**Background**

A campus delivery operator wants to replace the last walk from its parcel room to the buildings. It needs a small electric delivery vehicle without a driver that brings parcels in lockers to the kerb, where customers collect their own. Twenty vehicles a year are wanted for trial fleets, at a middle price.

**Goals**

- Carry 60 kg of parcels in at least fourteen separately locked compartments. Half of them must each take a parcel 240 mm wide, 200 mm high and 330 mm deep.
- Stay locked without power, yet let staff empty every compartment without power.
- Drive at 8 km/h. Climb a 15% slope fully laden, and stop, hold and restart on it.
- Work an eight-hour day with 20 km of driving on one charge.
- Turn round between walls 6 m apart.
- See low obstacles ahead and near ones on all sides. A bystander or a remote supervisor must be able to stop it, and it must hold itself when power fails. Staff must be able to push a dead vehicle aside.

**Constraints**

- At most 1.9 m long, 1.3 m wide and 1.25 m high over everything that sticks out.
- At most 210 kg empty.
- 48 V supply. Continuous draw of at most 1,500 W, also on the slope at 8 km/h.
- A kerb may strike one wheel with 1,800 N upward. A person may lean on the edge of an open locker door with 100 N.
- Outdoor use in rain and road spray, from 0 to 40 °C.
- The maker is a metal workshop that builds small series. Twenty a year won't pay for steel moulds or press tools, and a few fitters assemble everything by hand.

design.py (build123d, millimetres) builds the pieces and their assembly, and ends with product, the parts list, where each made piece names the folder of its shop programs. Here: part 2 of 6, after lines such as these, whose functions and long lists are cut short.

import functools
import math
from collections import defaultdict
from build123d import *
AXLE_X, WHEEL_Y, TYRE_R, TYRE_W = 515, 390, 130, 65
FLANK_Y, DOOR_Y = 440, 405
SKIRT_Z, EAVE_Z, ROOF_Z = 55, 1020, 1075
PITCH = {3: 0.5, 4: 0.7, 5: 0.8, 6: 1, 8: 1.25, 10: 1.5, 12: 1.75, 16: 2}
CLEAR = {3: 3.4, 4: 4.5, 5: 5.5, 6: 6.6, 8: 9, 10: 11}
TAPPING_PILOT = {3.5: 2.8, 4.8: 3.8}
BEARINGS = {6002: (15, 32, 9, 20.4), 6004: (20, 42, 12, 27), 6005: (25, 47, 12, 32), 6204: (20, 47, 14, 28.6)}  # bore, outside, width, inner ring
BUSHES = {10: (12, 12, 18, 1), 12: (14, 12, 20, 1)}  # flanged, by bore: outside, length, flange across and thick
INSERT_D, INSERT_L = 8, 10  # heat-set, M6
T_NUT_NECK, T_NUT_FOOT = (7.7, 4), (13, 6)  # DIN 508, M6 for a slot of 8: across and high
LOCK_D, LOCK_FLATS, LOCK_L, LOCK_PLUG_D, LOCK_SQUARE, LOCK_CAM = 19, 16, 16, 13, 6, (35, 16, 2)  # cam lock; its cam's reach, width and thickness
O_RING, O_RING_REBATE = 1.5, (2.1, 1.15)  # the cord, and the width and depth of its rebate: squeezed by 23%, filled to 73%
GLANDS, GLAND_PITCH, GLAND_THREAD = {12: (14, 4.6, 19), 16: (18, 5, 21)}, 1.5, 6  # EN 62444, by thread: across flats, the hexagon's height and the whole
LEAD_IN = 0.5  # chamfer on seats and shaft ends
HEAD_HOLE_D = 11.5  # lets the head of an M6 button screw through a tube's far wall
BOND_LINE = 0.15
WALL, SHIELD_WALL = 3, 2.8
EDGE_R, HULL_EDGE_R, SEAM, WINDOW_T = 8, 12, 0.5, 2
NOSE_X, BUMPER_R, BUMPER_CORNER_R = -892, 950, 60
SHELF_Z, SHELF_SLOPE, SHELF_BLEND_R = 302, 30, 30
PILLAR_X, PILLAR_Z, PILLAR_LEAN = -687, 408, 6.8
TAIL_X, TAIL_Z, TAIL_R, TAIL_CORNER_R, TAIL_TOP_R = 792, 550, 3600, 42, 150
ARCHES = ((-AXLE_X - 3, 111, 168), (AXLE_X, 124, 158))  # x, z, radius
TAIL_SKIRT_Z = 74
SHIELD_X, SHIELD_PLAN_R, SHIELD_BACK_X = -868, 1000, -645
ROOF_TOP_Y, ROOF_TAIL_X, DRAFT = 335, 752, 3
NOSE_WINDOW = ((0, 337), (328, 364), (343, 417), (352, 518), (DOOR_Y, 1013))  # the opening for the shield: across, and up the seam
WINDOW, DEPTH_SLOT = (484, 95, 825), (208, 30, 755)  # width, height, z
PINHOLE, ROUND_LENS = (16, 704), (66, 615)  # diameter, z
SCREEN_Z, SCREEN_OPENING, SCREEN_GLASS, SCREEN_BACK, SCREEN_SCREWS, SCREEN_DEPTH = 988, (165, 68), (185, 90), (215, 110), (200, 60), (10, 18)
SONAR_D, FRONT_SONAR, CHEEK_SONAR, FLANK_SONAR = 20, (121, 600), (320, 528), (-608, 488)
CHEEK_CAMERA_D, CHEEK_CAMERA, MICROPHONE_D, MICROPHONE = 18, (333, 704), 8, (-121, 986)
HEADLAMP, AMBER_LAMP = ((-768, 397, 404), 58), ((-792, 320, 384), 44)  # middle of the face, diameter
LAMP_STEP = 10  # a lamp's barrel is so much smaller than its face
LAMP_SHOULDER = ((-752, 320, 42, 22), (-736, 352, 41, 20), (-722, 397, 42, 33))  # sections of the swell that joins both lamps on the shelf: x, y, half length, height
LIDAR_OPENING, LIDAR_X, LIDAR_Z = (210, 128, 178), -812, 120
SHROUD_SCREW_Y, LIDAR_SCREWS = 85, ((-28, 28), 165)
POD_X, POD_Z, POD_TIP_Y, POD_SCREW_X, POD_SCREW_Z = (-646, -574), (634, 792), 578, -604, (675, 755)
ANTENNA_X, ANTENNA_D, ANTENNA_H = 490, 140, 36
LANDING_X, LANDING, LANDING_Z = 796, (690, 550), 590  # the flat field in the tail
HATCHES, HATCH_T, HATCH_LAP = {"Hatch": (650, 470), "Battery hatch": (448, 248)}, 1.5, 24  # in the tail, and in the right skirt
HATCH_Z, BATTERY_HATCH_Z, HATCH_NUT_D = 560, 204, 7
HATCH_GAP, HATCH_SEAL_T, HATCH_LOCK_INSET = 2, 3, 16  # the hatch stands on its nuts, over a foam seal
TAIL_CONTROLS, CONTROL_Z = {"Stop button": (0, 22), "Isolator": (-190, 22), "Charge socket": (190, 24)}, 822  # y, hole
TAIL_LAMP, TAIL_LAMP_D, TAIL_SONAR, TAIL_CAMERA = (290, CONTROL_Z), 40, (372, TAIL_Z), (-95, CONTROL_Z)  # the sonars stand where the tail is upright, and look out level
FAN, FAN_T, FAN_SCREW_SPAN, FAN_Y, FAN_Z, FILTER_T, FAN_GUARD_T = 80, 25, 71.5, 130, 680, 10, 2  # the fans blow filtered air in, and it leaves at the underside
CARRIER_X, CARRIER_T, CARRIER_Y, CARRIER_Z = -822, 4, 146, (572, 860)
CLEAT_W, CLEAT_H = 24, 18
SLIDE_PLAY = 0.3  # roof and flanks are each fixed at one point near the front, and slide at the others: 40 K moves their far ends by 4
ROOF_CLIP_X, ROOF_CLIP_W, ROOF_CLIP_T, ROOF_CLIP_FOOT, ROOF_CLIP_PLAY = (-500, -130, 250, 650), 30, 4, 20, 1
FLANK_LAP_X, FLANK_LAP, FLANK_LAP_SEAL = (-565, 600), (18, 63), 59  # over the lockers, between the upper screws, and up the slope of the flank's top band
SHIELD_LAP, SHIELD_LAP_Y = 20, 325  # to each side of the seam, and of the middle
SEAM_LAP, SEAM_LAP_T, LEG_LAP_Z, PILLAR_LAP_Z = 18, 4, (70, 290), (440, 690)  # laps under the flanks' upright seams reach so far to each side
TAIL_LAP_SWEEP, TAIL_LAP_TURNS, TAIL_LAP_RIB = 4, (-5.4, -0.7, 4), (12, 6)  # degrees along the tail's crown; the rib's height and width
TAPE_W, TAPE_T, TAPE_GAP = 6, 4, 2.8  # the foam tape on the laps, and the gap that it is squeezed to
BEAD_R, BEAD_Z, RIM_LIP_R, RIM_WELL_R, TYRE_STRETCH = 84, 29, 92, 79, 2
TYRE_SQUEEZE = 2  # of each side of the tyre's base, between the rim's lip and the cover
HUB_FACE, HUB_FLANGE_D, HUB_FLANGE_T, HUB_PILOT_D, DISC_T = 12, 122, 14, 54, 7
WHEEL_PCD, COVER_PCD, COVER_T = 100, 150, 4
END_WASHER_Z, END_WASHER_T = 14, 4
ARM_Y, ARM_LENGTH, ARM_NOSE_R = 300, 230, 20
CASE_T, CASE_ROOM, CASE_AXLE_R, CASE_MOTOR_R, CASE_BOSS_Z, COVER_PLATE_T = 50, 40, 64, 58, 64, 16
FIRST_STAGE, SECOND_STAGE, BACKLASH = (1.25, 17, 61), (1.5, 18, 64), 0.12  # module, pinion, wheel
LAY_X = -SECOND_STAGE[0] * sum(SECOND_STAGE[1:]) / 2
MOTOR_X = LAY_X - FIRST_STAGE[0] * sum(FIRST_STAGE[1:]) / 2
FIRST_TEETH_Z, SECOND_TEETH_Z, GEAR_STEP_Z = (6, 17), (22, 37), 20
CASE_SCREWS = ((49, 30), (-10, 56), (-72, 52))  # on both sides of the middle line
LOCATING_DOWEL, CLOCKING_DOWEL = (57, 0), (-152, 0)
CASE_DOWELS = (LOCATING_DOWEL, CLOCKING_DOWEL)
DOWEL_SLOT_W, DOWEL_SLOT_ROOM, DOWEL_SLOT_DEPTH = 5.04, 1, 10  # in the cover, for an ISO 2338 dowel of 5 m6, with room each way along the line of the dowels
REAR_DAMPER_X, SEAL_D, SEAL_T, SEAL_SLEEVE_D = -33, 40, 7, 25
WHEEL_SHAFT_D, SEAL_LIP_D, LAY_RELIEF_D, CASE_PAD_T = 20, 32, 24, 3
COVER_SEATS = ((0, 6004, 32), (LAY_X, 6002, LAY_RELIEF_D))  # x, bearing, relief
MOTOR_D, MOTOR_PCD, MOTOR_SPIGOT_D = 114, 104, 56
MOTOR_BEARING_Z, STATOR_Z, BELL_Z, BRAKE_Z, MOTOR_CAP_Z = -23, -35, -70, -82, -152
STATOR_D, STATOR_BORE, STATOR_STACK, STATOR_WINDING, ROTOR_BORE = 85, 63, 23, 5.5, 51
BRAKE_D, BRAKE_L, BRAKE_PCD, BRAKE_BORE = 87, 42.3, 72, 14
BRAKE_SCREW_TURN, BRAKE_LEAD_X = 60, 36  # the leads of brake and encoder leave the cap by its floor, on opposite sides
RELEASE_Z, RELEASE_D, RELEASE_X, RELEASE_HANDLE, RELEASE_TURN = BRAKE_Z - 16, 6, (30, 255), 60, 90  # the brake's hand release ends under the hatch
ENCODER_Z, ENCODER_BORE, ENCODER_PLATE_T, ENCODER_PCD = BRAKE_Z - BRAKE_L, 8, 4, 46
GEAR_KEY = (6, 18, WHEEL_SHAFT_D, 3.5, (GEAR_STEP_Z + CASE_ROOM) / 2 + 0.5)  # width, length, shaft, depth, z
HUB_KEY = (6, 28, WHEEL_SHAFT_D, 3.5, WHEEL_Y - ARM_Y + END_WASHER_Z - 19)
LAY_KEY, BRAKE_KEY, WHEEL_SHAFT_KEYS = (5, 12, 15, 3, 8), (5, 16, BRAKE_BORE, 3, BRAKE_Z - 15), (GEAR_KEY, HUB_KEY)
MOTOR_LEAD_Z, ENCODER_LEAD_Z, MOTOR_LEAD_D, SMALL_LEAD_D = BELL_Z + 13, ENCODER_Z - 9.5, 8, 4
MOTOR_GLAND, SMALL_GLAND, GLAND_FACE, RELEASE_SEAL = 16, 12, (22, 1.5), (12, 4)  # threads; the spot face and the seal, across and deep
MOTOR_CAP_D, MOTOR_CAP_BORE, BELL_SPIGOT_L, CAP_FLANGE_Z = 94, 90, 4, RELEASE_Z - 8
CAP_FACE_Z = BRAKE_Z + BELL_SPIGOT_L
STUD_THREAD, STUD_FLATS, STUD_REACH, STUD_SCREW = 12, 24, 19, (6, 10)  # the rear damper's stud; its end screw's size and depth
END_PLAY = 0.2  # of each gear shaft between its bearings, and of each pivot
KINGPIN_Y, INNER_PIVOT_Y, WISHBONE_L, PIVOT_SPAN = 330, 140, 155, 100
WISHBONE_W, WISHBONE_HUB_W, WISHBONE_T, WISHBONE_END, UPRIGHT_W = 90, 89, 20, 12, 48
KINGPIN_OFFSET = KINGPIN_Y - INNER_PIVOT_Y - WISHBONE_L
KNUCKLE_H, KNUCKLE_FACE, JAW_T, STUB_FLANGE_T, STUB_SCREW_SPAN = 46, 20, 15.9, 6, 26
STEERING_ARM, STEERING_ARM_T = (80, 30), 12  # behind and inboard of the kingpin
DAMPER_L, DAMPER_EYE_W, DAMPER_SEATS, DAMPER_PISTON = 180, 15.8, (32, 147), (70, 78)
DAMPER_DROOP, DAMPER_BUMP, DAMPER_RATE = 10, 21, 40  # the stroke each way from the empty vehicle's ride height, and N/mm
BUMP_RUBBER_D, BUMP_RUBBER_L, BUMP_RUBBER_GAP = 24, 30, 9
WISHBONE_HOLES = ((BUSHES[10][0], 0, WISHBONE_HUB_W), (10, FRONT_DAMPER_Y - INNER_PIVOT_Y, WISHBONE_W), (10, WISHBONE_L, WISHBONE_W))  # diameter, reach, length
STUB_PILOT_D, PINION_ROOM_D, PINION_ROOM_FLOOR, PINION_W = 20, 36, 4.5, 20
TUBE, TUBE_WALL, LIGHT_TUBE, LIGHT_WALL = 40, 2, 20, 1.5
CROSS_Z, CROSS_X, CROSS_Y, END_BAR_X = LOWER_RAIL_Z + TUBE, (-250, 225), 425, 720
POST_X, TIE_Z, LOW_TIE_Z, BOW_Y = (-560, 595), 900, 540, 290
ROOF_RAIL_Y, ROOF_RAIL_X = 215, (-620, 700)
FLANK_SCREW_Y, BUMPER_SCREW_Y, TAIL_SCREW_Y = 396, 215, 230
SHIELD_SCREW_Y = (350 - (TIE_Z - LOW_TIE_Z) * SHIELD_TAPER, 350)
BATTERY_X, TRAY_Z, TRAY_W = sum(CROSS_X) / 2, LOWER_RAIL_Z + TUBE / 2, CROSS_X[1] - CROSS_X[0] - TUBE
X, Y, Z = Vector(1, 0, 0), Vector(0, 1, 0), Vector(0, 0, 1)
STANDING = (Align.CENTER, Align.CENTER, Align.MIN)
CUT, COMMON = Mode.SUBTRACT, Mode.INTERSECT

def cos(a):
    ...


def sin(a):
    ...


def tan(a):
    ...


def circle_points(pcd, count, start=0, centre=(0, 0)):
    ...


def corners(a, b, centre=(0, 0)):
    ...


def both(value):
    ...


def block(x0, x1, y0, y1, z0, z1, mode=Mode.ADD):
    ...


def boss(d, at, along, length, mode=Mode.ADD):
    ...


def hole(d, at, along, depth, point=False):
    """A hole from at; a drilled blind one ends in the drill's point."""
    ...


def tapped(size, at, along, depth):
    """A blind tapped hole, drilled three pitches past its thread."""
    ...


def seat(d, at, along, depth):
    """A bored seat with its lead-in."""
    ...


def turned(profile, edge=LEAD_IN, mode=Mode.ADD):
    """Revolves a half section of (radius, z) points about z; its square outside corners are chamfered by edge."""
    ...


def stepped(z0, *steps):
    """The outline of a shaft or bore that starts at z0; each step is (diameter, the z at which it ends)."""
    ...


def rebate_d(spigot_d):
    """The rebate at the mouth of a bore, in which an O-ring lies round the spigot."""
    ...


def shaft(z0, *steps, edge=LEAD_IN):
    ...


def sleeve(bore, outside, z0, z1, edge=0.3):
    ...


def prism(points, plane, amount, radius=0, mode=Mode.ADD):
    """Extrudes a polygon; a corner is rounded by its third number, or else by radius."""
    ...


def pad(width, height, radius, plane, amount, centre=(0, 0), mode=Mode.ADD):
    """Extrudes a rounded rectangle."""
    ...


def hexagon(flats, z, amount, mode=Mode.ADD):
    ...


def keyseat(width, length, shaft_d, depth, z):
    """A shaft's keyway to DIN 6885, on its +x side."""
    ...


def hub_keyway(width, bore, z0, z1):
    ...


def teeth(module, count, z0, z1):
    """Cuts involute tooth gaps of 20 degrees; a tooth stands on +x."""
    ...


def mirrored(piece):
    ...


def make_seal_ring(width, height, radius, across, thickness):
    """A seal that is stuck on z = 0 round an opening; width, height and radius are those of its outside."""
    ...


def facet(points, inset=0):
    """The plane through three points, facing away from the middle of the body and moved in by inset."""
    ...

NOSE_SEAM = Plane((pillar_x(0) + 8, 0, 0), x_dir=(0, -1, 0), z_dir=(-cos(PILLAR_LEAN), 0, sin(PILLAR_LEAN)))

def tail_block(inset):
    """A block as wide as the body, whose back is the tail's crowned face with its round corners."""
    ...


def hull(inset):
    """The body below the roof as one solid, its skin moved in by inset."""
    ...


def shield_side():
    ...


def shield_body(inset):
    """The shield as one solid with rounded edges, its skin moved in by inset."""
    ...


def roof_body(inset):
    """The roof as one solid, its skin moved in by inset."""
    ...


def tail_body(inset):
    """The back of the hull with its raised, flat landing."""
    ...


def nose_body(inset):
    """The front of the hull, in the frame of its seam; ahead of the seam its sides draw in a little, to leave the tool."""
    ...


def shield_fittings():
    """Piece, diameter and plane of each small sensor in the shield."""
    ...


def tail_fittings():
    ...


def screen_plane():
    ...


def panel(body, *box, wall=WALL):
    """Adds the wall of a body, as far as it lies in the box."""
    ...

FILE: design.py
# ======== Panels: formed, then trimmed by the outlines below

def nose_cuts():
    """In the plane of the seam: the openings for shield, lidar and headlamps."""
    (_, low), *side = NOSE_WINDOW
    side = side + [(DOOR_Y, ROOF_Z)]
    along_seam = lambda x, z: NOSE_SEAM.to_local_coords(Vector(x, 0, z)).Y
    with BuildSketch() as cuts:
        with BuildLine():
            ThreePointArc((-side[0][0], side[0][1]), (0, low), side[0])
            Polyline(*side, *[(-y, z) for y, z in side[::-1]])
        make_face()
        fillet(cuts.vertices().filter_by(lambda v: v.Y < 600), 12)
        with Locations((0, along_seam(NOSE_X + 36, LIDAR_OPENING[2]))):
            RectangleRounded(*LIDAR_OPENING[:2], 50)
        (x, y, z), d = HEADLAMP
        with Locations([(side, along_seam(x + 20, z)) for side in both(y)]):
            Circle(d / 2 - 3)
    return cuts.sketch


def make_nose_surround():
    """It stands on its seam; its ends are square to that, so that the chin rises toward the front."""
    with BuildPart() as nose:
        panel(nose_body, *both(FLANK_Y + 30), SKIRT_Z / cos(PILLAR_LEAN), (EAVE_Z + 12) / cos(PILLAR_LEAN), 0, 260)
        extrude(Plane.XY.offset(-5) * nose_cuts(), 260, dir=Z, mode=CUT)
    return nose.part


def shield_cuts():
    with BuildSketch() as cuts:
        for width, height, z in (WINDOW, DEPTH_SLOT):
            with Locations((0, z)):
                RectangleRounded(width, height, 12)
        with Locations((0, SCREEN_Z)):
            RectangleRounded(SCREEN_OPENING[0], SCREEN_OPENING[1] * abs(screen_plane().z_dir.X), 6)
        for d, z in (PINHOLE, ROUND_LENS):
            with Locations((0, z)):
                Circle(d / 2)
    return cuts.sketch


def make_shield():
    with BuildPart() as shield:
        panel(shield_body, NOSE_X, SHIELD_BACK_X, *both(FLANK_Y), 300, ROOF_Z + 20, wall=SHIELD_WALL)
        extrude(Plane.YZ.offset(NOSE_X) * shield_cuts(), 130, dir=X, mode=CUT)
        for _, d, plane in shield_fittings():
            hole(d, plane.offset(3).origin, -plane.z_dir, 12)
    return shield.part


def flank_cuts():
    """As seen from the left, in the x-z plane: arches, the seam to the nose and the raised tail skirt."""
    seam = lambda z: (NOSE_SEAM.origin.X + SEAM + z * tan(PILLAR_LEAN), z)
    with BuildSketch() as cuts:
        for x, z, r in ARCHES:
            with Locations((x, z)):
                Circle(r)
        Polygon((-800, 0), seam(0), seam(ROOF_Z), (-800, ROOF_Z), align=None)
        Polygon((AXLE_X, 0), (850, 0), (850, TAIL_SKIRT_Z), (AXLE_X, TAIL_SKIRT_Z), align=None)
    return cuts.sketch


def flank_holes():
    """Diameter, x and z: the sonar, the pod's screws and the pod's cable."""
    return [(SONAR_D, *FLANK_SONAR), *[(4, POD_SCREW_X, z) for z in POD_SCREW_Z], (12, POD_SCREW_X, sum(POD_SCREW_Z) / 2)]


@functools.cache
def make_left_flank():
    with BuildPart() as flank:
        panel(hull, -760, TAIL_X + 9, -FLANK_Y - 30, -DOOR_Y - SEAM, SKIRT_Z, EAVE_Z + 12)
        extrude(Plane.XZ.offset(DOOR_Y) * flank_cuts(), 80, dir=-Y, mode=CUT)
        for d, x, z in flank_holes():
            hole(d, (x, -FLANK_Y, z), Y, WALL)
    return flank.part


def hatch_screw_points(name, at=(0, 0)):
    width, height = HATCHES[name]
    return corners(width - HATCH_LAP, height - 4 * HATCH_LAP, at)


def hatch_opening(name, at):
    with BuildSketch() as opening, Locations(at):
        RectangleRounded(*(side - 2 * HATCH_LAP for side in HATCHES[name]), 12)
    return opening.sketch


def make_right_flank():
    at = (BATTERY_X, BATTERY_HATCH_Z)
    with BuildPart() as flank:
        mirror(make_left_flank(), Plane.XZ)
        extrude(Plane.XZ.offset(-FLANK_Y) * hatch_opening("Battery hatch", at), WALL, dir=-Y, mode=CUT)
        for x, z in hatch_screw_points("Battery hatch", at):
            hole(HATCH_NUT_D, (x, FLANK_Y, z), -Y, WALL)
    return flank.part


def roof_holes():
    return [(HEAD_HOLE_D, x, y) for x in POST_X for y in both(ROOF_RAIL_Y)] + [(16, ANTENNA_X, 0)]


def make_roof():
    with BuildPart() as roof:
        panel(roof_body, SHIELD_BACK_X + SEAM, TAIL_X, *both(FLANK_Y), EAVE_Z + 1, ROOF_Z + 9)
        for d, x, y in roof_holes():
            hole(d, (x, y, ROOF_Z), -Z, WALL)
    return roof.part


def tail_cuts():
    with BuildSketch() as cuts:
        add(hatch_opening("Hatch", (0, HATCH_Z)))
        for y, d in TAIL_CONTROLS.values():
            with Locations((y, CONTROL_Z)):
                Circle(d / 2)
        with Locations([(y, TAIL_LAMP[1]) for y in both(TAIL_LAMP[0])]):
            Circle(TAIL_LAMP_D / 2)
    return cuts.sketch


def make_tail_panel():
    with BuildPart() as tail:
        panel(tail_body, 700, TAIL_X + 9, *both(DOOR_Y), TAIL_SKIRT_Z, EAVE_Z)
        extrude(Plane.YZ.offset(700) * tail_cuts(), 120, dir=X, mode=CUT)
        for y, z in hatch_screw_points("Hatch", (0, HATCH_Z)):
            hole(HATCH_NUT_D, (LANDING_X, y, z), -X, WALL)
        for piece, d, plane in tail_fittings():
            if piece != "Tail lamp":
                hole(d, plane.offset(3).origin, -plane.z_dir, 12)
    return tail.part


def make_window():
    """It is bonded behind its opening."""
    width, height, z = WINDOW
    with BuildPart() as window:
        add(shield_body(SHIELD_WALL))
        block(NOSE_X, -800, *both(width / 2 + 9), z - height / 2 - 5, z + height / 2 + 4, COMMON)
        add(shield_body(SHIELD_WALL + WINDOW_T), mode=CUT)
    return window.part


def hatch_lock_ys(name):
    return both(HATCHES[name][1] / 2 - HATCH_LAP - HATCH_LOCK_INSET)


def hatch_plate(name):
    """Its y points up."""
    with BuildPart() as plate:
        pad(*HATCHES[name], 16, Plane.XY, HATCH_T)
        for x, y in hatch_screw_points(name):
            hole(CLEAR[5], (x, y, 0), Z, HATCH_T)
        with BuildSketch():
            with Locations([(0, y) for y in hatch_lock_ys(name)]):
                Circle(LOCK_D / 2 + 0.1)
            Rectangle(LOCK_FLATS + 0.2, HATCHES[name][1], mode=COMMON)
        extrude(amount=HATCH_T, mode=CUT)
    return plate.part


def make_hatch():
    with BuildPart() as hatch:
        add(hatch_plate("Hatch"))
        for y in both(FAN_Y):
            for x, z in corners(FAN_SCREW_SPAN, FAN_SCREW_SPAN, (y, FAN_Z - HATCH_Z)):
                hole(CLEAR[4], (x, z, 0), Z, HATCH_T)
            for k in range(-3, 4):
                pad(58, 5, 2, Plane.XY, HATCH_T, (y, FAN_Z - HATCH_Z + 9 * k), CUT)
    return hatch.part


def make_battery_hatch():
    return hatch_plate("Battery hatch")


def make_hatch_seal(name):
    return make_seal_ring(*(side - 2 * (HATCH_LAP - TAPE_W - 1) for side in HATCHES[name]), 19, TAPE_W, -HATCH_SEAL_T)


def make_flank_lap():
    """It is bonded under the flank's top band, on z = 0, and reaches up along y under the roof's edge."""
    with BuildPart() as lap:
        block(*both((FLANK_LAP_X[1] - FLANK_LAP_X[0]) / 2), *FLANK_LAP, 0, -WALL)
    return lap.part


def shield_lap_section():
    """x behind the seam, and z under the roof's inside."""
    top = WALL - SHIELD_WALL / cos(DRAFT)
    return [(-SHIELD_LAP, top - SHIELD_LAP * tan(DRAFT)), (0, top), (0, -TAPE_GAP), (SHIELD_LAP, -TAPE_GAP), (SHIELD_LAP, -TAPE_GAP - WALL), (-SHIELD_LAP, -TAPE_GAP - WALL)]


def make_shield_lap():
    """It is bonded under the shield's crown; its rebate is a gutter under the seam, and leads out past the nose plate."""
    with BuildPart() as lap:
        prism(shield_lap_section(), Plane.XZ.offset(-SHIELD_LAP_Y), 2 * SHIELD_LAP_Y)
    return lap.part


# ======== Printed fittings of the shell

def pod_body(inset):
    (front, back), (low, high), root, tip = POD_X, POD_Z, FLANK_Y - 20, POD_TIP_Y - inset
    with BuildPart() as pod:
        outline = [(-root, low + inset), (36 - tip, low + inset), (-tip, low + 46 + inset), (-tip, high - 8 - inset), (34 - tip, high - inset), (-root, high - inset)]
        prism(outline, Plane.YZ.offset(front - 9), back - front + 18)
        prism([(front + inset, -root), (front + 24 + inset, -tip - 9), (back - 9 - inset, -tip - 9), (back - inset, -root)], Plane.XY.offset(low - 9), high - low + 18, mode=COMMON)
        fillet(pod.edges().filter_by(lambda e: e.center().Y < -root - 1), 7 - inset)
    return pod.part


def pod_camera_plane():
    """The camera looks back along the flank from the pod's rear face."""
    slope = 9 / (POD_TIP_Y + 9 - FLANK_Y + 20)
    return Plane((POD_X[1] - 100 * slope, 20 - FLANK_Y - 100, sum(POD_SCREW_Z) / 2), x_dir=Z, z_dir=(1, -slope, 0))


@functools.cache
def make_left_pod():
    with BuildPart() as pod:
        add(pod_body(0))
        add(pod_body(2.5), mode=CUT)
        block(-700, -500, -FLANK_Y, -400, 600, 830, CUT)
        for z in POD_SCREW_Z:
            block(POD_X[0] + 4.5, POD_X[1] - 3.2, -FLANK_Y - 16, -FLANK_Y, z - 5, z + 5)
            hole(TAPPING_PILOT[3.5], (POD_SCREW_X, -FLANK_Y, z), -Y, 16)
        add(pod_body(0), mode=COMMON)
        pad(2 * (FLANK_Y + 2 * SEAM), 2 * EAVE_Z, 1, NOSE_SEAM.offset(-2 * SEAM), 60, mode=CUT)  # clear of the nose surround
        plane = pod_camera_plane()
        hole(CHEEK_CAMERA_D, plane.offset(1).origin, -plane.z_dir, 6)
    return pod.part


def make_right_pod():
    return mirrored(make_left_pod())


@functools.cache
def make_left_lamp_housing():
    """Two blisters that flare back into the shelf and the pillar. A low shoulder is blended in between them, and hides the amber lamp's lead."""
    (head, head_d), (amber, amber_d) = ((Vector(x, -y, z), d) for (x, y, z), d in (HEADLAMP, AMBER_LAMP))
    start, end = amber_lead()
    with BuildPart() as housing:
        for x, y, half, high in LAMP_SHOULDER:
            with BuildSketch(Plane((x, -y, SHELF_Z + (x - NOSE_X) * tan(SHELF_SLOPE)), x_dir=(sin(SHELF_SLOPE), 0, -cos(SHELF_SLOPE)), z_dir=Y)):
                Ellipse(high, half)
        loft()
        for at, d, length in ((head, head_d, 82), (amber, amber_d, 70)):
            with Locations(Plane(at, x_dir=-Z, z_dir=X)):
                Cone(d / 2 + 3, d / 2 + 9, length, align=STANDING)
        add(Pos(Vector(-1, -0.4, 0.5) * BOND_LINE) * hull(0), mode=CUT)
        add(shield_body(-1), mode=CUT)
        hole(head_d, head, X, 2)
        hole(head_d - LAMP_STEP, head, X, 90)
        hole(amber_d - LAMP_STEP, amber, X, 10)
        hole(12, amber, X, 19)
        hole(6, start, end - start, (end - start).length)
    return housing.part


def amber_lead():
    (hx, hy, hz), (ax, ay, az) = HEADLAMP[0], AMBER_LAMP[0]
    return Vector(ax + 15, -ay, az), Vector(hx + 24, -hy + 12, hz - 8)


def make_right_lamp_housing():
    return mirrored(make_left_lamp_housing())


def insert_hole(at, along):
    hole(INSERT_D, at, along, INSERT_L + 2)


def t_slot(at):
    """For a T-nut that slides along x, over a seat at that point."""
    (neck, neck_h), (foot, foot_h), (x, y, z) = T_NUT_NECK, T_NUT_FOOT, at
    for width, z0, z1 in ((neck, 0, neck_h), (foot, neck_h - SLIDE_PLAY, neck_h + foot_h + 1.5)):
        block(x - CLEAT_W / 2, x + CLEAT_W / 2, y - width / 2 - SLIDE_PLAY, y + width / 2 + SLIDE_PLAY, z + z0, z + z1, CUT)


def flank_cleat(sliding):
    """Its pad lies on y = 0 and its seat on z = 0."""
    reach = FLANK_Y - WALL - FLANK_SCREW_Y
    with BuildPart() as cleat:
        block(-25, 25, 0, 4, 0, 44)
        prism([(0, 0), (reach + 11, 0), (reach + 11, CLEAT_H), (26, CLEAT_H), (0, 44)], Plane.YZ.offset(-CLEAT_W / 2), CLEAT_W)
        if sliding:
            t_slot((0, reach, 0))
        else:
            insert_hole((0, reach, 0), Z)
    return cleat.part


def make_flank_cleat():
    return flank_cleat(False)


def make_sliding_cleat():
    """The screw draws the T-nut's neck against the tube, and leaves the cleat free along x."""
    return flank_cleat(True)


def make_roof_clip():
    """Its feet are bonded to the roof at z = 0, and the rail slides through it along x."""
    half, deep = LIGHT_TUBE / 2 + ROOF_CLIP_PLAY, LIGHT_TUBE + BOND_LINE
    with BuildPart() as clip:
        pad(ROOF_CLIP_W, 2 * (half + ROOF_CLIP_T + ROOF_CLIP_FOOT), 4, Plane.XY, -ROOF_CLIP_T)
        block(*both(ROOF_CLIP_W / 2), *both(half + ROOF_CLIP_T), 0, -deep - ROOF_CLIP_T)
        block(*both(ROOF_CLIP_W / 2), *both(half), 0, -deep, CUT)
    return clip.part


def nose_tie_x():
    return POST_X[0] - LIGHT_TUBE


@functools.cache
def make_left_shield_cleat():
    top, y = TIE_Z - LIGHT_TUBE / 2, -SHIELD_SCREW_Y[1]
    with BuildPart() as cleat:
        block(SHIELD_BACK_X - 48, SHIELD_BACK_X - 4, -FLANK_Y, y - 26, top - 40, top)
        block(SHIELD_BACK_X - 48, SHIELD_BACK_X - 4, y - 30, y, top - CLEAT_H, top)
        block(SHIELD_BACK_X - 48, nose_tie_x() + 9, y - CLEAT_W / 2, y + CLEAT_W / 2, top - CLEAT_H, top)
        split(bisect_by=facet(shield_side(), SHIELD_WALL), keep=Keep.BOTTOM)
        insert_hole((nose_tie_x(), y, top), -Z)
    return cleat.part


def make_right_shield_cleat():
    return mirrored(make_left_shield_cleat())


def inside_nose_seam(z0, z1, ahead, inboard):
    """What the skin wraps at the left seam between nose and flank: from the lap's edge under the flank to so far ahead of the seam."""
    seam = lambda z, x: (NOSE_SEAM.origin.X + z * tan(PILLAR_LEAN) + x, z)
    with BuildPart() as room:
        prism([seam(z0, -ahead), seam(z0, SEAM_LAP), seam(z1, SEAM_LAP), seam(z1, -ahead)], Plane.XZ.offset(FLANK_Y - inboard), inboard + 25)
        add(hull(WALL), mode=COMMON)
        add(Location(NOSE_SEAM) * nose_body(WALL), mode=COMMON)
    return room.part


@functools.cache
def make_left_pillar_cleat():
    """It is bonded into the nose's corner, and reaches under the seam as a lap for the flank."""
    top, y, (z0, z1) = LOW_TIE_Z - LIGHT_TUBE / 2, -FLANK_SCREW_Y, PILLAR_LAP_Z
    with BuildPart() as lap:
        add(inside_nose_seam(z0, z1, 40, WALL + SEAM_LAP + 9))
        add(Pos(SEAM_LAP_T, SEAM_LAP_T) * inside_nose_seam(z0 - 1, z1 + 1, 40, WALL + SEAM_LAP + 9), mode=CUT)
    with BuildPart() as cleat:
        block(-730, -668, y - 22, y + 22, top - 40, top)
        block(-680, nose_tie_x() + 9, y - CLEAT_W / 2, y + CLEAT_W / 2, top - CLEAT_H, top)
        add(hull(WALL), mode=COMMON)
        add(lap.part)
        insert_hole((nose_tie_x(), y, top), -Z)
    return cleat.part


def make_right_pillar_cleat():
    return mirrored(make_left_pillar_cleat())


@functools.cache
def make_left_leg_cleat():
    """It stands on the end of the bumper bar, and laps the seam ahead of the front arch."""
    seat_z = CROSS_Z + TUBE / 2
    with BuildPart() as cleat:
        add(inside_nose_seam(*LEG_LAP_Z, 28, WALL + SEAM_LAP_T + 1))
        rib = [(-FLANK_Y + WALL + 2, seat_z), (11 - FLANK_SCREW_Y, seat_z), (11 - FLANK_SCREW_Y, seat_z + CLEAT_H), (-FLANK_Y + WALL + 2, seat_z + 44)]
        prism(rib, Plane.YZ.offset(-END_BAR_X - CLEAT_W / 2 + 2), CLEAT_W)
        insert_hole((-END_BAR_X, -FLANK_SCREW_Y, seat_z), Z)
    return cleat.part


def make_right_leg_cleat():
    return mirrored(make_left_leg_cleat())


@functools.cache
def make_left_corner_cleat():
    """It slides on the end of the tail bar; its pad follows the flank into the rear corner."""
    seat_z, skin = CROSS_Z + TUBE / 2, WALL - FLANK_Y
    with BuildPart() as cleat:
        block(END_BAR_X - CLEAT_W / 2, END_BAR_X + 24, skin - 1, skin + 8, seat_z, seat_z + 80)
        prism([(skin, seat_z), (11 - FLANK_SCREW_Y, seat_z), (11 - FLANK_SCREW_Y, seat_z + CLEAT_H), (skin, seat_z + 44)], Plane.YZ.offset(END_BAR_X - CLEAT_W / 2), CLEAT_W)
        add(tail_block(WALL), mode=COMMON)
        t_slot((END_BAR_X, -FLANK_SCREW_Y, seat_z))
    return cleat.part


def make_right_corner_cleat():
    return mirrored(make_left_corner_cleat())


def make_tail_lap():
    """It lies in the round corner under the seam between tail and flank, is bent as the tail is, and has a rib along its back."""
    crown, (high, wide) = Vector(-TAIL_R, -DOOR_Y, 0), TAIL_LAP_RIB
    with BuildPart() as lap:
        with BuildSketch(Plane(crown).rotated((0, -TAIL_LAP_SWEEP / 2, 0))):
            for inset, mode in ((WALL, Mode.ADD), (WALL + SEAM_LAP_T, CUT)):
                RectangleRounded(2 * (TAIL_R - inset), 2 * (FLANK_Y - inset), TAIL_CORNER_R - inset, mode=mode)
            with Locations((TAIL_R, DOOR_Y)):
                Rectangle(2 * TAIL_CORNER_R, 2 * SEAM_LAP, mode=COMMON)
            with Locations((TAIL_R - WALL - SEAM_LAP_T / 2, DOOR_Y)):
                Rectangle(high + SEAM_LAP_T / 2, wide, align=Align.MAX)
        revolve(axis=Axis(crown, Y), revolution_arc=TAIL_LAP_SWEEP)
    return lap.part


def make_bumper_cleat():
    """Its pad fits the back of the groove."""
    seat_z = CROSS_Z + TUBE / 2
    with BuildPart() as cleat:
        block(-800, -779, -30, 30, seat_z, seat_z + 36)
        block(-790, 11 - END_BAR_X, *both(CLEAT_W / 2), seat_z, seat_z + CLEAT_H)
        add(hull(WALL), mode=COMMON)
        insert_hole((-END_BAR_X, 0, seat_z), Z)
    return cleat.part


def tail_cleat(x, seat_z, way, pad_z):
    with BuildPart() as cleat:
        block(758, 800, -22, 22, *pad_z)
        add(tail_body(WALL), mode=COMMON)
        block(x - 9, 762, *both(CLEAT_W / 2), seat_z, seat_z + way * CLEAT_H)
        insert_hole((x, 0, seat_z), Z * way)
    return cleat.part


def make_lower_tail_cleat():
    seat_z = CROSS_Z + TUBE / 2
    return tail_cleat(END_BAR_X, seat_z, 1, (seat_z, seat_z + 40))


def make_upper_tail_cleat():
    seat_z = TIE_Z - LIGHT_TUBE / 2
    return tail_cleat(POST_X[1] + LIGHT_TUBE, seat_z, -1, (seat_z - CLEAT_H, seat_z + 22))


def carrier_units():
    """The z of each unit on the sensor carrier, and the span of its two screws."""
    return {"Display": (WINDOW[2], 240), "Depth camera": (DEPTH_SLOT[2], 140), "Small camera": (PINHOLE[1], 28), "Round camera": (ROUND_LENS[1], 44)}


def make_sensor_carrier():
    """A plate on two ribs that are bonded to the back of the shield; so is the well that closes the depth camera's slot."""
    width, height, z = DEPTH_SLOT
    with BuildPart() as carrier:
        pad(width + 4, height + 4, 14, Plane.YZ.offset(NOSE_X), CARRIER_X - NOSE_X, (0, z))
        pad(width, height, 12, Plane.YZ.offset(NOSE_X), CARRIER_X - NOSE_X, (0, z), CUT)
        for y in both(CARRIER_Y - 6):
            block(NOSE_X, CARRIER_X, y - 6, y + 6, CARRIER_Z[0], DEPTH_SLOT[2] + 10)
        add(shield_body(SHIELD_WALL), mode=COMMON)
        block(CARRIER_X, CARRIER_X + CARRIER_T, *both(CARRIER_Y), *CARRIER_Z)
        for z, span in carrier_units().values():
            hole(12, (CARRIER_X, 0, z), X, CARRIER_T)
            for y in both(span / 2):
                hole(CLEAR[4], (CARRIER_X, y, z), X, CARRIER_T)
        for y in both(FRONT_SONAR[0] - 8):
            pad(44, 60, 10, Plane.YZ.offset(CARRIER_X), CARRIER_T, (y * 0.95, FRONT_SONAR[1] + 10), CUT)
    return carrier.part


def make_screen_frame():
    glass, back = SCREEN_DEPTH
    plane = screen_plane()
    with BuildPart() as frame:
        pad(*SCREEN_BACK, 5, plane, -back)
        add(shield_body(SHIELD_WALL), mode=COMMON)
        pad(*SCREEN_OPENING, 6, plane, -back, mode=CUT)
        pad(SCREEN_GLASS[0] + 0.6, SCREEN_GLASS[1] + 0.6, 1, plane.offset(-glass), -back, mode=CUT)
        for x, y in corners(*SCREEN_SCREWS):
            hole(TAPPING_PILOT[3.5], plane.from_local_coords((x, y, -back)), plane.z_dir, 8.5)
    return frame.part


def make_lidar_shroud():
    """A dark niche on the bumper bar, with a round tray under the lidar."""
    back, (width, height, z) = -END_BAR_X - TUBE / 2, LIDAR_OPENING
    with BuildPart() as shroud:
        pad(width + 30, height + 24, 20, Plane.YZ.offset(back), -38, (0, z))
        pad(width + 24, height + 18, 17, Plane.YZ.offset(back - 6), -38, (0, z), CUT)
        boss(104, (LIDAR_X - 8, 0, LIDAR_Z), -Z, 4)
        block(LIDAR_X - 8, back, -52, 52, LIDAR_Z - 4, LIDAR_Z)
        for y in both(SHROUD_SCREW_Y):
            hole(CLEAR[5], (back, y, CROSS_Z), -X, 6)
        for y in LIDAR_SCREWS[0]:
            hole(CLEAR[5], (back, y, LIDAR_SCREWS[1]), -X, 6)
        hole(14, (back, 0, LIDAR_SCREWS[1]), -X, 6)
    return shroud.part


# ======== Wheels

def make_tyre():
    """Solid rubber with three grooves, drawn free. It is stretched onto its rim, bonded there, and clamped by the cover."""
    half, grooves = TYRE_W / 2, (-13, 0, 13)
    with BuildPart() as tyre:
        with BuildSketch(Plane.XZ) as section:
            side = [(BEAD_R - TYRE_STRETCH, BEAD_Z + TYRE_SQUEEZE), (RIM_LIP_R + 1, BEAD_Z + TYRE_SQUEEZE), (RIM_LIP_R + 10, half), (TYRE_R, half)]
            with BuildLine():
                Polyline(*side, *[(r, -z) for r, z in side[::-1]], close=True)
            make_face()
            fillet(section.vertices().group_by(Axis.X)[-1], 15)
            with Locations([(TYRE_R, z) for z in grooves]):
                Rectangle(6, 3, mode=CUT)
        revolve(axis=Axis.Z)
    return tyre.part


def make_rim():
    back, ring_r = -BEAD_Z - COVER_T, COVER_PCD / 2 - 7
    with BuildPart() as rim:
        turned([(RIM_WELL_R, back), (RIM_LIP_R, back), (RIM_LIP_R, -BEAD_Z), (BEAD_R, -BEAD_Z), (BEAD_R, BEAD_Z), (ring_r, BEAD_Z), (ring_r, HUB_FACE + DISC_T),
                (HUB_PILOT_D / 2, HUB_FACE + DISC_T), (HUB_PILOT_D / 2, HUB_FACE), (RIM_WELL_R, HUB_FACE)])
        for x, y in circle_points(WHEEL_PCD, 4, 45):
            hole(CLEAR[10], (x, y, HUB_FACE + DISC_T), -Z, DISC_T)
        for x, y in circle_points(COVER_PCD, 6):
            tapped(5, (x, y, BEAD_Z), -Z, 10)
    return rim.part


def make_wheel_cover():
    """The outer lip of the rim, closed by a low dome; its spigot centres it in the rim."""
    top, spigot_r = BEAD_Z + COVER_T, COVER_PCD / 2 - 7.1
    with BuildPart() as cover:
        turned([(0, BEAD_Z + 1), (spigot_r - 4, BEAD_Z + 1), (spigot_r - 4, BEAD_Z - 2), (spigot_r, BEAD_Z - 2), (spigot_r, BEAD_Z), (RIM_LIP_R, BEAD_Z), (RIM_LIP_R, top),
                (spigot_r - 2, top), (spigot_r - 18, top + 3), (0, top + 3)])
        for x, y in circle_points(COVER_PCD, 6):
            hole(CLEAR[5], (x, y, top), -Z, COVER_T)
    return cover.part


def hub_outside(back, barrel_d):
    return stepped(back, (barrel_d, HUB_FACE - HUB_FLANGE_T), (HUB_FLANGE_D, HUB_FACE), (HUB_PILOT_D - 0.1, HUB_FACE + DISC_T - 1))


def wheel_bolt_holes():
    for x, y in circle_points(WHEEL_PCD, 4, 45):
        hole(10, (x, y, HUB_FACE), -Z, HUB_FLANGE_T)


def make_front_hub():
    _, outside, width, _ = BEARINGS[6004]
    back = END_WASHER_Z - 40
    with BuildPart() as hub:
        turned(hub_outside(back, 56) + stepped(back, (outside, back + width), (37, END_WASHER_Z - width), (outside, HUB_FACE + DISC_T - 1))[::-1])
        wheel_bolt_holes()
    return hub.part


def make_rear_hub():
    back = ARM_Y + CASE_BOSS_Z + 2 - WHEEL_Y
    with BuildPart() as hub:
        turned(hub_outside(back, 46) + stepped(back, (WHEEL_SHAFT_D, END_WASHER_Z), (36, HUB_FACE + DISC_T - 1))[::-1])
        hub_keyway(HUB_KEY[0], WHEEL_SHAFT_D, back, END_WASHER_Z)
        wheel_bolt_holes()
    return hub.part


# ======== Rear drive arm

def case_screw_points():
    return [(x, way * y) for x, y in CASE_SCREWS for way in (-1, 1)]


def tangent_outline(circles):
    """The outline round a row of circles (x, radius) on the x axis."""
    with BuildSketch() as outline:
        for (xa, ra), (xb, rb) in zip(circles, circles[1:]):
            lean = math.degrees(math.acos((rb - ra) / (xa - xb)))
            upper = [(x + r * cos(lean), r * sin(lean)) for x, r in ((xa, ra), (xb, rb))]
            Polygon(*upper, *[(x, -y) for x, y in upper[::-1]], align=None)
        for x, r in circles:
            with Locations((x, 0)):
                Circle(r)
    return outline.sketch

def make_gear_case():
    """The trailing arm, hollowed for both gear stages."""
    wheel_r = lambda stage: stage[0] * (stage[2] + 2) / 2
    with BuildPart() as case:
        extrude(tangent_outline(((0, CASE_AXLE_R), (MOTOR_X, CASE_MOTOR_R), (-ARM_LENGTH, ARM_NOSE_R))), CASE_T, dir=Z)
        boss(58, (0, 0, CASE_T), Z, CASE_BOSS_Z - CASE_T)
        extrude(Pos(0, 0, CASE_T) * tangent_outline(((0, 29), (LAY_X, 20))), CASE_PAD_T, dir=Z)
        extrude(tangent_outline(((0, wheel_r(SECOND_STAGE) + 1.5), (LAY_X, wheel_r(FIRST_STAGE) + 3), (MOTOR_X, 30))), CASE_ROOM, dir=Z, mode=CUT)
        extrude(tangent_outline(((MOTOR_X - 70, 20), (40 - ARM_LENGTH, 17))), CASE_ROOM, dir=Z, mode=CUT)
        seat(BEARINGS[6204][1], (0, 0, CASE_ROOM), Z, BEARINGS[6204][2])
        seat(SEAL_D, (0, 0, CASE_ROOM + BEARINGS[6204][2]), Z, SEAL_T + 1)
        hole(SEAL_LIP_D, (0, 0, CASE_ROOM), Z, CASE_BOSS_Z)
        seat(BEARINGS[6002][1], (LAY_X, 0, CASE_ROOM), Z, BEARINGS[6002][2])
        hole(LAY_RELIEF_D, (LAY_X, 0, CASE_ROOM), Z, BEARINGS[6002][2] + 1)
        seat(BUSHES[12][0], (-ARM_LENGTH, 0, 0), Z, CASE_T)
        seat(BUSHES[12][0], (-ARM_LENGTH, 0, CASE_T), -Z, 1)
        for x, y in case_screw_points():
            tapped(6, (x, y, 0), Z, 16)
        for x, y in CASE_DOWELS:
            hole(5, (x, y, 0), Z, 8)
            hole(4.8, (x, y, 0), Z, 11, point=True)
    return case.part


def make_gear_cover():
    """One dowel locates it in a reamed hole; the other stands in a slot, and only keeps it from turning."""
    with BuildPart() as cover:
        extrude(tangent_outline(((0, CASE_AXLE_R), (MOTOR_X, CASE_MOTOR_R))), COVER_PLATE_T, dir=-Z)
        for x, number, relief in COVER_SEATS:
            seat(BEARINGS[number][1], (x, 0, 0), -Z, BEARINGS[number][2] + END_PLAY)
            hole(relief, (x, 0, 0), -Z, BEARINGS[number][2] + 1)
        hole(rebate_d(MOTOR_SPIGOT_D), (MOTOR_X, 0, -COVER_PLATE_T), Z, O_RING_REBATE[1])
        seat(MOTOR_SPIGOT_D, (MOTOR_X, 0, O_RING_REBATE[1] - COVER_PLATE_T), Z, COVER_PLATE_T)
        for size, points in ((CLEAR[6], case_screw_points()), (5, circle_points(MOTOR_PCD, 4, 45, (MOTOR_X, 0))), (STUD_THREAD, [(REAR_DAMPER_X, 0)])):
            for x, y in points:
                hole(size, (x, y, 0), -Z, COVER_PLATE_T)
        seat(5, (*LOCATING_DOWEL, 0), -Z, COVER_PLATE_T)
        with BuildSketch(), Locations(CLOCKING_DOWEL):
            SlotCenterToCenter(2 * DOWEL_SLOT_ROOM, DOWEL_SLOT_W)
        extrude(amount=-DOWEL_SLOT_DEPTH, mode=CUT)
        chamfer(cover.edges(Select.LAST).group_by(Axis.Z)[-1], LEAD_IN)
    return cover.part


def stud_end():
    return STUD_REACH + DAMPER_EYE_W + 2 * END_PLAY


def make_damper_stud():
    """Its hexagon bears on the gear cover at z = 0, and the damper's eye rides on its end."""
    with BuildPart() as stud:
        shaft(0.5 - COVER_PLATE_T, (STUD_THREAD, -3.5), (STUD_THREAD - 1.5 * PITCH[STUD_THREAD], 0), (STUD_FLATS / cos(30) + 1, STUD_REACH), (9.97, stud_end()))
        hexagon(STUD_FLATS, -COVER_PLATE_T, COVER_PLATE_T + stud_end(), COMMON)
        tapped(STUD_SCREW[0], (0, 0, stud_end()), -Z, STUD_SCREW[1])
    return stud.part


def make_wheel_shaft():
    end = WHEEL_Y - ARM_Y + END_WASHER_Z - 1
    with BuildPart() as part:
        shaft(-BEARINGS[6004][2], (WHEEL_SHAFT_D, 0), (26, GEAR_STEP_Z), (WHEEL_SHAFT_D, end))
        for key in WHEEL_SHAFT_KEYS:
            keyseat(*key)
        tapped(8, (0, 0, end), -Z, 20)
    return part.part


def gear_wheel(stage, teeth_z, hub_d, hub_z, bore, key):
    module, _, count = stage
    with BuildPart() as gear:
        turned(stepped(hub_z[0], (hub_d, teeth_z[0]), (module * (count + 2), teeth_z[1]), (hub_d, hub_z[1])) + stepped(hub_z[0], (bore, hub_z[1]))[::-1])
        teeth(module, count, *teeth_z)
        hub_keyway(key, bore, *hub_z)
    return gear.part


def make_wheel_gear():
    return gear_wheel(SECOND_STAGE, SECOND_TEETH_Z, 28.5, (GEAR_STEP_Z, CASE_ROOM), WHEEL_SHAFT_D, GEAR_KEY[0])


def make_lay_gear():
    return gear_wheel(FIRST_STAGE, FIRST_TEETH_Z, 22, (0, GEAR_STEP_Z), 15, LAY_KEY[0])


def make_layshaft():
    module, count, _ = SECOND_STAGE
    width = BEARINGS[6002][2]
    with BuildPart() as part:
        shaft(-width, (15, GEAR_STEP_Z), (module * (count + 2), CASE_ROOM - 2), (20, CASE_ROOM), (15, CASE_ROOM + width))
        teeth(module, count, GEAR_STEP_Z, CASE_ROOM - 2)
        keyseat(*LAY_KEY)
    return part.part


def make_rotor_shaft():
    """From its tail: encoder, brake, bearing, rotor, bearing, a neck for the hob, pinion."""
    module, count, _ = FIRST_STAGE
    rotor = STATOR_Z - STATOR_STACK - 2, STATOR_Z + 2
    with BuildPart() as part:
        shaft(ENCODER_Z - 16, (ENCODER_BORE - 0.03, ENCODER_Z - 2), (11, BRAKE_Z - 26), (BRAKE_BORE - 0.02, BRAKE_Z + 2), (15, BELL_Z + 2), (20, rotor[0]), (ROTOR_BORE - 0.04, rotor[1]), (55, rotor[1] + 3),
              (31, MOTOR_BEARING_Z), (25, MOTOR_BEARING_Z + BEARINGS[6005][2]), (17, FIRST_TEETH_Z[0] - 1), (module * (count + 2), FIRST_TEETH_Z[1] + 1))
        teeth(module, count, FIRST_TEETH_Z[0] - 1, FIRST_TEETH_Z[1] + 1)
        keyseat(*BRAKE_KEY)
    return part.part


def make_motor_housing():
    _, outside, width, _ = BEARINGS[6005]
    face, nose = -COVER_PLATE_T, MOTOR_BEARING_Z + width + 3
    with BuildPart() as housing:
        turned(stepped(BELL_Z, (MOTOR_D, face), (MOTOR_SPIGOT_D - 0.04, nose))
               + stepped(BELL_Z, (rebate_d(STATOR_D), BELL_Z + O_RING_REBATE[1]), (STATOR_D + 0.05, STATOR_Z), (STATOR_D - 3, MOTOR_BEARING_Z - 3), (outside, MOTOR_BEARING_Z + width), (40, nose))[::-1])
        for x, y in circle_points(MOTOR_PCD, 4, 45):
            hole(CLEAR[5], (x, y, face), -Z, face - BELL_Z)
        hole(GLAND_FACE[0], (-MOTOR_D / 2, 0, MOTOR_LEAD_Z), X, GLAND_FACE[1])
        hole(MOTOR_GLAND, (-MOTOR_D / 2, 0, MOTOR_LEAD_Z), X, 20)
    return housing.part


def brake_screw_points():
    return circle_points(BRAKE_PCD, 3, BRAKE_SCREW_TURN)


def make_end_bell():
    _, outside, width, _ = BEARINGS[6002]
    top = BELL_Z + BELL_SPIGOT_L
    with BuildPart() as bell:
        turned(stepped(BRAKE_Z, (MOTOR_CAP_BORE - 0.1, CAP_FACE_Z), (MOTOR_D, BELL_Z), (STATOR_D, top)) + stepped(BRAKE_Z, (26, BELL_Z + 2 - width - END_PLAY), (outside, top))[::-1])
        for x, y in circle_points(MOTOR_PCD, 4, 45):
            hole(CLEAR[5], (x, y, BRAKE_Z), Z, BELL_Z - BRAKE_Z)
        for x, y in brake_screw_points():
            hole(4, (x, y, BRAKE_Z), Z, top - BRAKE_Z)
    return bell.part


def make_encoder_plate():
    with BuildPart() as plate:
        boss(BRAKE_D - 1, (0, 0, 0), Z, ENCODER_PLATE_T)
        for size, points in ((12, [(0, 0)]), (2 * SMALL_LEAD_D, [(BRAKE_LEAD_X, 0)]), (CLEAR[4], brake_screw_points()), (3, circle_points(ENCODER_PCD, 2, 90))):
            for x, y in points:
                hole(size, (x, y, 0), Z, ENCODER_PLATE_T)
    return plate.part


def cap_ports():
    """The piece in each tapped hole of the cap's floor, and its x."""
    return [(f"Gland M{SMALL_GLAND}", -BRAKE_LEAD_X), ("Motor vent", 0), (f"Gland M{SMALL_GLAND}", BRAKE_LEAD_X)]


def make_motor_cap():
    """Of metal, since the motor's screws clamp through it and the brake's heat leaves by it. Its flange is so thick that it seats the release rod's seal."""
    floor, rod = MOTOR_CAP_Z + GLAND_THREAD, (MOTOR_D / 2, 0, RELEASE_Z)
    with BuildPart() as cap:
        turned([(0, MOTOR_CAP_Z), *stepped(MOTOR_CAP_Z, (MOTOR_CAP_D, CAP_FLANGE_Z), (MOTOR_D, CAP_FACE_Z)),
                *stepped(floor, (MOTOR_CAP_BORE, CAP_FACE_Z - O_RING_REBATE[1]), (rebate_d(MOTOR_CAP_BORE), CAP_FACE_Z))[::-1], (0, floor)])
        for x, y in circle_points(MOTOR_PCD, 4, 45):
            hole(CLEAR[5], (x, y, CAP_FACE_Z), -Z, CAP_FACE_Z - CAP_FLANGE_Z)
        for _, x in cap_ports():
            hole(SMALL_GLAND, (x, 0, MOTOR_CAP_Z), Z, GLAND_THREAD)
        hole(RELEASE_SEAL[0], rod, -X, RELEASE_SEAL[1] + 1)
        hole(RELEASE_D + 0.2, rod, -X, 15)
    return cap.part


def make_seal_sleeve():
    with BuildPart() as part:
        sleeve(20.05, SEAL_SLEEVE_D, CASE_ROOM + BEARINGS[6204][2], CASE_BOSS_Z + 2, LEAD_IN)
    return part.part


def make_shaft_seal():
    with BuildPart() as seal:
        turned([(SEAL_SLEEVE_D / 2, 1), (SEAL_SLEEVE_D / 2 + 2, 1), (SEAL_SLEEVE_D / 2 + 2, 5), (SEAL_D / 2 - 1.5, 5), (SEAL_D / 2 - 1.5, 0), (SEAL_D / 2, 0), (SEAL_D / 2, SEAL_T),
                (SEAL_SLEEVE_D / 2 + 1, SEAL_T), (SEAL_SLEEVE_D / 2, 3)], 0)
    return seal.part


def make_stator():
    with BuildPart() as stator:
        outer, inner = STATOR_D / 2 - 2.2, STATOR_BORE / 2 + 1.3
        low, high = -STATOR_STACK - STATOR_WINDING, STATOR_WINDING
        turned([(inner, low), (outer, low), (outer, -STATOR_STACK), (STATOR_D / 2, -STATOR_STACK), (STATOR_D / 2, 0), (outer, 0), (outer, high), (inner, high),
                (inner, 0), (STATOR_BORE / 2, 0), (STATOR_BORE / 2, -STATOR_STACK), (inner, -STATOR_STACK)], 0)
        with PolarLocations((outer + inner) / 2, 18, 10), Locations((0, 0, low), (0, 0, high)):
            Box(outer - inner + 2, 1, STATOR_WINDING * 1.5, mode=CUT)
    return stator.part


def make_rotor():
    outside = STATOR_BORE - 1.2
    with BuildPart() as rotor:
        sleeve(ROTOR_BORE, outside, -STATOR_STACK - 2, 2, 0)
        with PolarLocations(outside / 2, 20):
            Box(6, 0.5, 3 * STATOR_STACK, mode=CUT)
    return rotor.part


def make_brake_body():
    """Flange, spacer sleeves, armature plate and coil; it stands on z = 0."""
    with BuildPart() as body:
        sleeve(25, BRAKE_D, 0, 6)
        sleeve(25, BRAKE_D, 12.2, BRAKE_L)
        for x, y in brake_screw_points():
            boss(8, (x, y, 6), Z, 7)
            hole(4.3, (x, y, 0), Z, BRAKE_L)
        hole(RELEASE_D + 0.1, (RELEASE_X[0], 0, BRAKE_Z - RELEASE_Z), X, BRAKE_D / 2)
    return body.part


def make_brake_release():
    """It lies along x. A quarter turn of its cam draws the armature off the disc, and opens a switch that bars the drive; let go, it springs back. A cord hooks into its handle."""
    start, end = RELEASE_X
    with BuildPart() as lever:
        boss(RELEASE_D, (start, 0, 0), X, end - start)
        boss(RELEASE_D + 2, (end, 0, -RELEASE_HANDLE / 2), Z, RELEASE_HANDLE)
        for z in both(RELEASE_HANDLE / 2 - 5):
            hole(4, (end - RELEASE_D, 0, z), X, 2 * RELEASE_D)
    return lever.part


def make_brake_disc():
    with BuildPart() as disc:
        shaft(6.1, (BRAKE_PCD - 10, 12.1), (24, 24), edge=0)
        hole(BRAKE_BORE, (0, 0, 0), Z, 24)
        hub_keyway(BRAKE_KEY[0], BRAKE_BORE, 0, 24)
    return disc.part


def make_encoder_body():
    with BuildPart() as body:
        boss(36, (0, 0, 0), Z, 16)
        pad(9, ENCODER_PCD + 8, 4, Plane.XY, 3)
        block(-24, 0, -6, 6, 3, 10)
        hole(27, (0, 0, 3), Z, 10)
        hole(ENCODER_BORE + 1, (0, 0, 0), Z, 16)
        for x, y in circle_points(ENCODER_PCD, 2, 90):
            hole(CLEAR[3], (x, y, 0), Z, 3)
    return body.part


def make_encoder_disc():
    with BuildPart() as disc:
        shaft(3.2, (14, 11), (26, 12.8), edge=0)
        hole(ENCODER_BORE, (0, 0, 0), Z, 16)
    return disc.part


# ======== Front suspension and steering

def make_wishbone():
    """Its inner pivot lies on the x axis, and its legs reach along +y."""
    gap = UPRIGHT_W / 2 + BUSHES[10][3] + END_PLAY / 2
    half = [(WISHBONE_HUB_W / 2, -WISHBONE_END, 2), (WISHBONE_HUB_W / 2, 20), (WISHBONE_W / 2, 40), (WISHBONE_W / 2, WISHBONE_L + WISHBONE_END, 2)]
    with BuildPart() as arm:
        prism(half + [(-x, *rest) for x, *rest in half[::-1]], Plane.XY.offset(-WISHBONE_T / 2), WISHBONE_T)
        pad(2 * gap, 2 * WISHBONE_L, 10, Plane.XY.offset(-WISHBONE_T / 2), WISHBONE_T, (0, WISHBONE_L + 30), CUT)
        for size, y, length in WISHBONE_HOLES:
            hole(size, (-length / 2, y, 0), X, length)
    return arm.part


def make_upright():
    """A yoke round the knuckle: the kingpin lies on its y axis, outboard is +x."""
    gap, back, top = KNUCKLE_H / 2 + BUSHES[12][3] + END_PLAY / 2, -KINGPIN_OFFSET - WISHBONE_END, PIVOT_SPAN / 2 + WISHBONE_END
    column = WISHBONE_END - KINGPIN_OFFSET
    upper = [(column, gap, 8.5), (15, gap), (15, gap + JAW_T), (column + 8, gap + JAW_T, 8.5), (column, top, 6), (back, top, 6)]
    with BuildPart() as upright:
        prism(upper + [(x, -y, *r) for x, y, *r in upper[::-1]], Plane.XY.offset(-UPRIGHT_W / 2), UPRIGHT_W, 2)
        hole(12, (0, top, 0), -Y, 2 * top)
        for y in (-PIVOT_SPAN / 2, PIVOT_SPAN / 2):
            for way in (-1, 1):
                seat(BUSHES[10][0], (-KINGPIN_OFFSET, y, way * UPRIGHT_W / 2), Z * -way, UPRIGHT_W / 2)
    return upright.part


def make_knuckle():
    """The kingpin lies on its z axis, the stub axle's face at +y, the steering arm toward +x."""
    half, (arm_x, arm_y) = KNUCKLE_H / 2, STEERING_ARM
    with BuildPart() as knuckle:
        barrel = [(half, KNUCKLE_FACE), (-half, KNUCKLE_FACE), (-half, -1, 2), (-9, -13, 2), (9, -13, 2), (half, -1)]
        prism(barrel, Plane.XY.offset(-half), KNUCKLE_H)
        prism(barrel[:-1] + [(half, -1, 9), (44, -1, 12), (arm_x - 4, -arm_y - 16, 9), (arm_x + 17, -arm_y - 2, 9), (52, KNUCKLE_FACE, 20)], Plane.XY.offset(-STEERING_ARM_T / 2), STEERING_ARM_T)
        hole(8, (arm_x, -arm_y, half), -Z, KNUCKLE_H)
        for way in (-1, 1):
            seat(BUSHES[12][0], (0, 0, way * half), Z * -way, half)
        hole(STUB_PILOT_D, (0, KNUCKLE_FACE, 0), -Y, 4)
        for x, z in corners(STUB_SCREW_SPAN, STUB_SCREW_SPAN):
            tapped(6, (x, KNUCKLE_FACE, z), -Y, 15)
    return knuckle.part


def make_stub_axle():
    face, end = KINGPIN_Y + KNUCKLE_FACE - WHEEL_Y, END_WASHER_Z - 1
    with BuildPart() as stub:
        shaft(face - 3, (STUB_PILOT_D - 0.05, face), (47, face + STUB_FLANGE_T), (26, END_WASHER_Z - 40), (20, end))
        tapped(8, (0, 0, end), -Z, 20)
        for x, y in corners(STUB_SCREW_SPAN, STUB_SCREW_SPAN):
            hole(CLEAR[6], (x, y, face + STUB_FLANGE_T), -Z, STUB_FLANGE_T)
    return stub.part


def make_hub_spacer():
    with BuildPart() as spacer:
        sleeve(20.2, 26, 0, 40 - 2 * BEARINGS[6004][2])
    return spacer.part


def damper_eye(z):
    boss(22, (0, -DAMPER_EYE_W / 2, z), Y, DAMPER_EYE_W)
    hole(10.05, (0, -DAMPER_EYE_W / 2, z), Y, DAMPER_EYE_W)


def make_damper_body():
    """The lower eye is the origin; the piston's room sets the stroke."""
    (low, high), (under, over) = DAMPER_SEATS, DAMPER_PISTON
    with BuildPart() as body:
        shaft(7, (14, low - 4), (46, low), (28, high - BUMP_RUBBER_L - BUMP_RUBBER_GAP))
        damper_eye(0)
        hole(22, (0, 0, under - DAMPER_BUMP), Z, DAMPER_BUMP + over - under + DAMPER_DROOP)
        hole(8.1, (0, 0, under), Z, high - under)
    return body.part


def make_damper_rod():
    high = DAMPER_SEATS[1]
    with BuildPart() as rod:
        shaft(DAMPER_PISTON[0], (21.9, DAMPER_PISTON[1]), (8, high), (46, high + 4), (14, DAMPER_L - 7))
        damper_eye(DAMPER_L)
    return rod.part
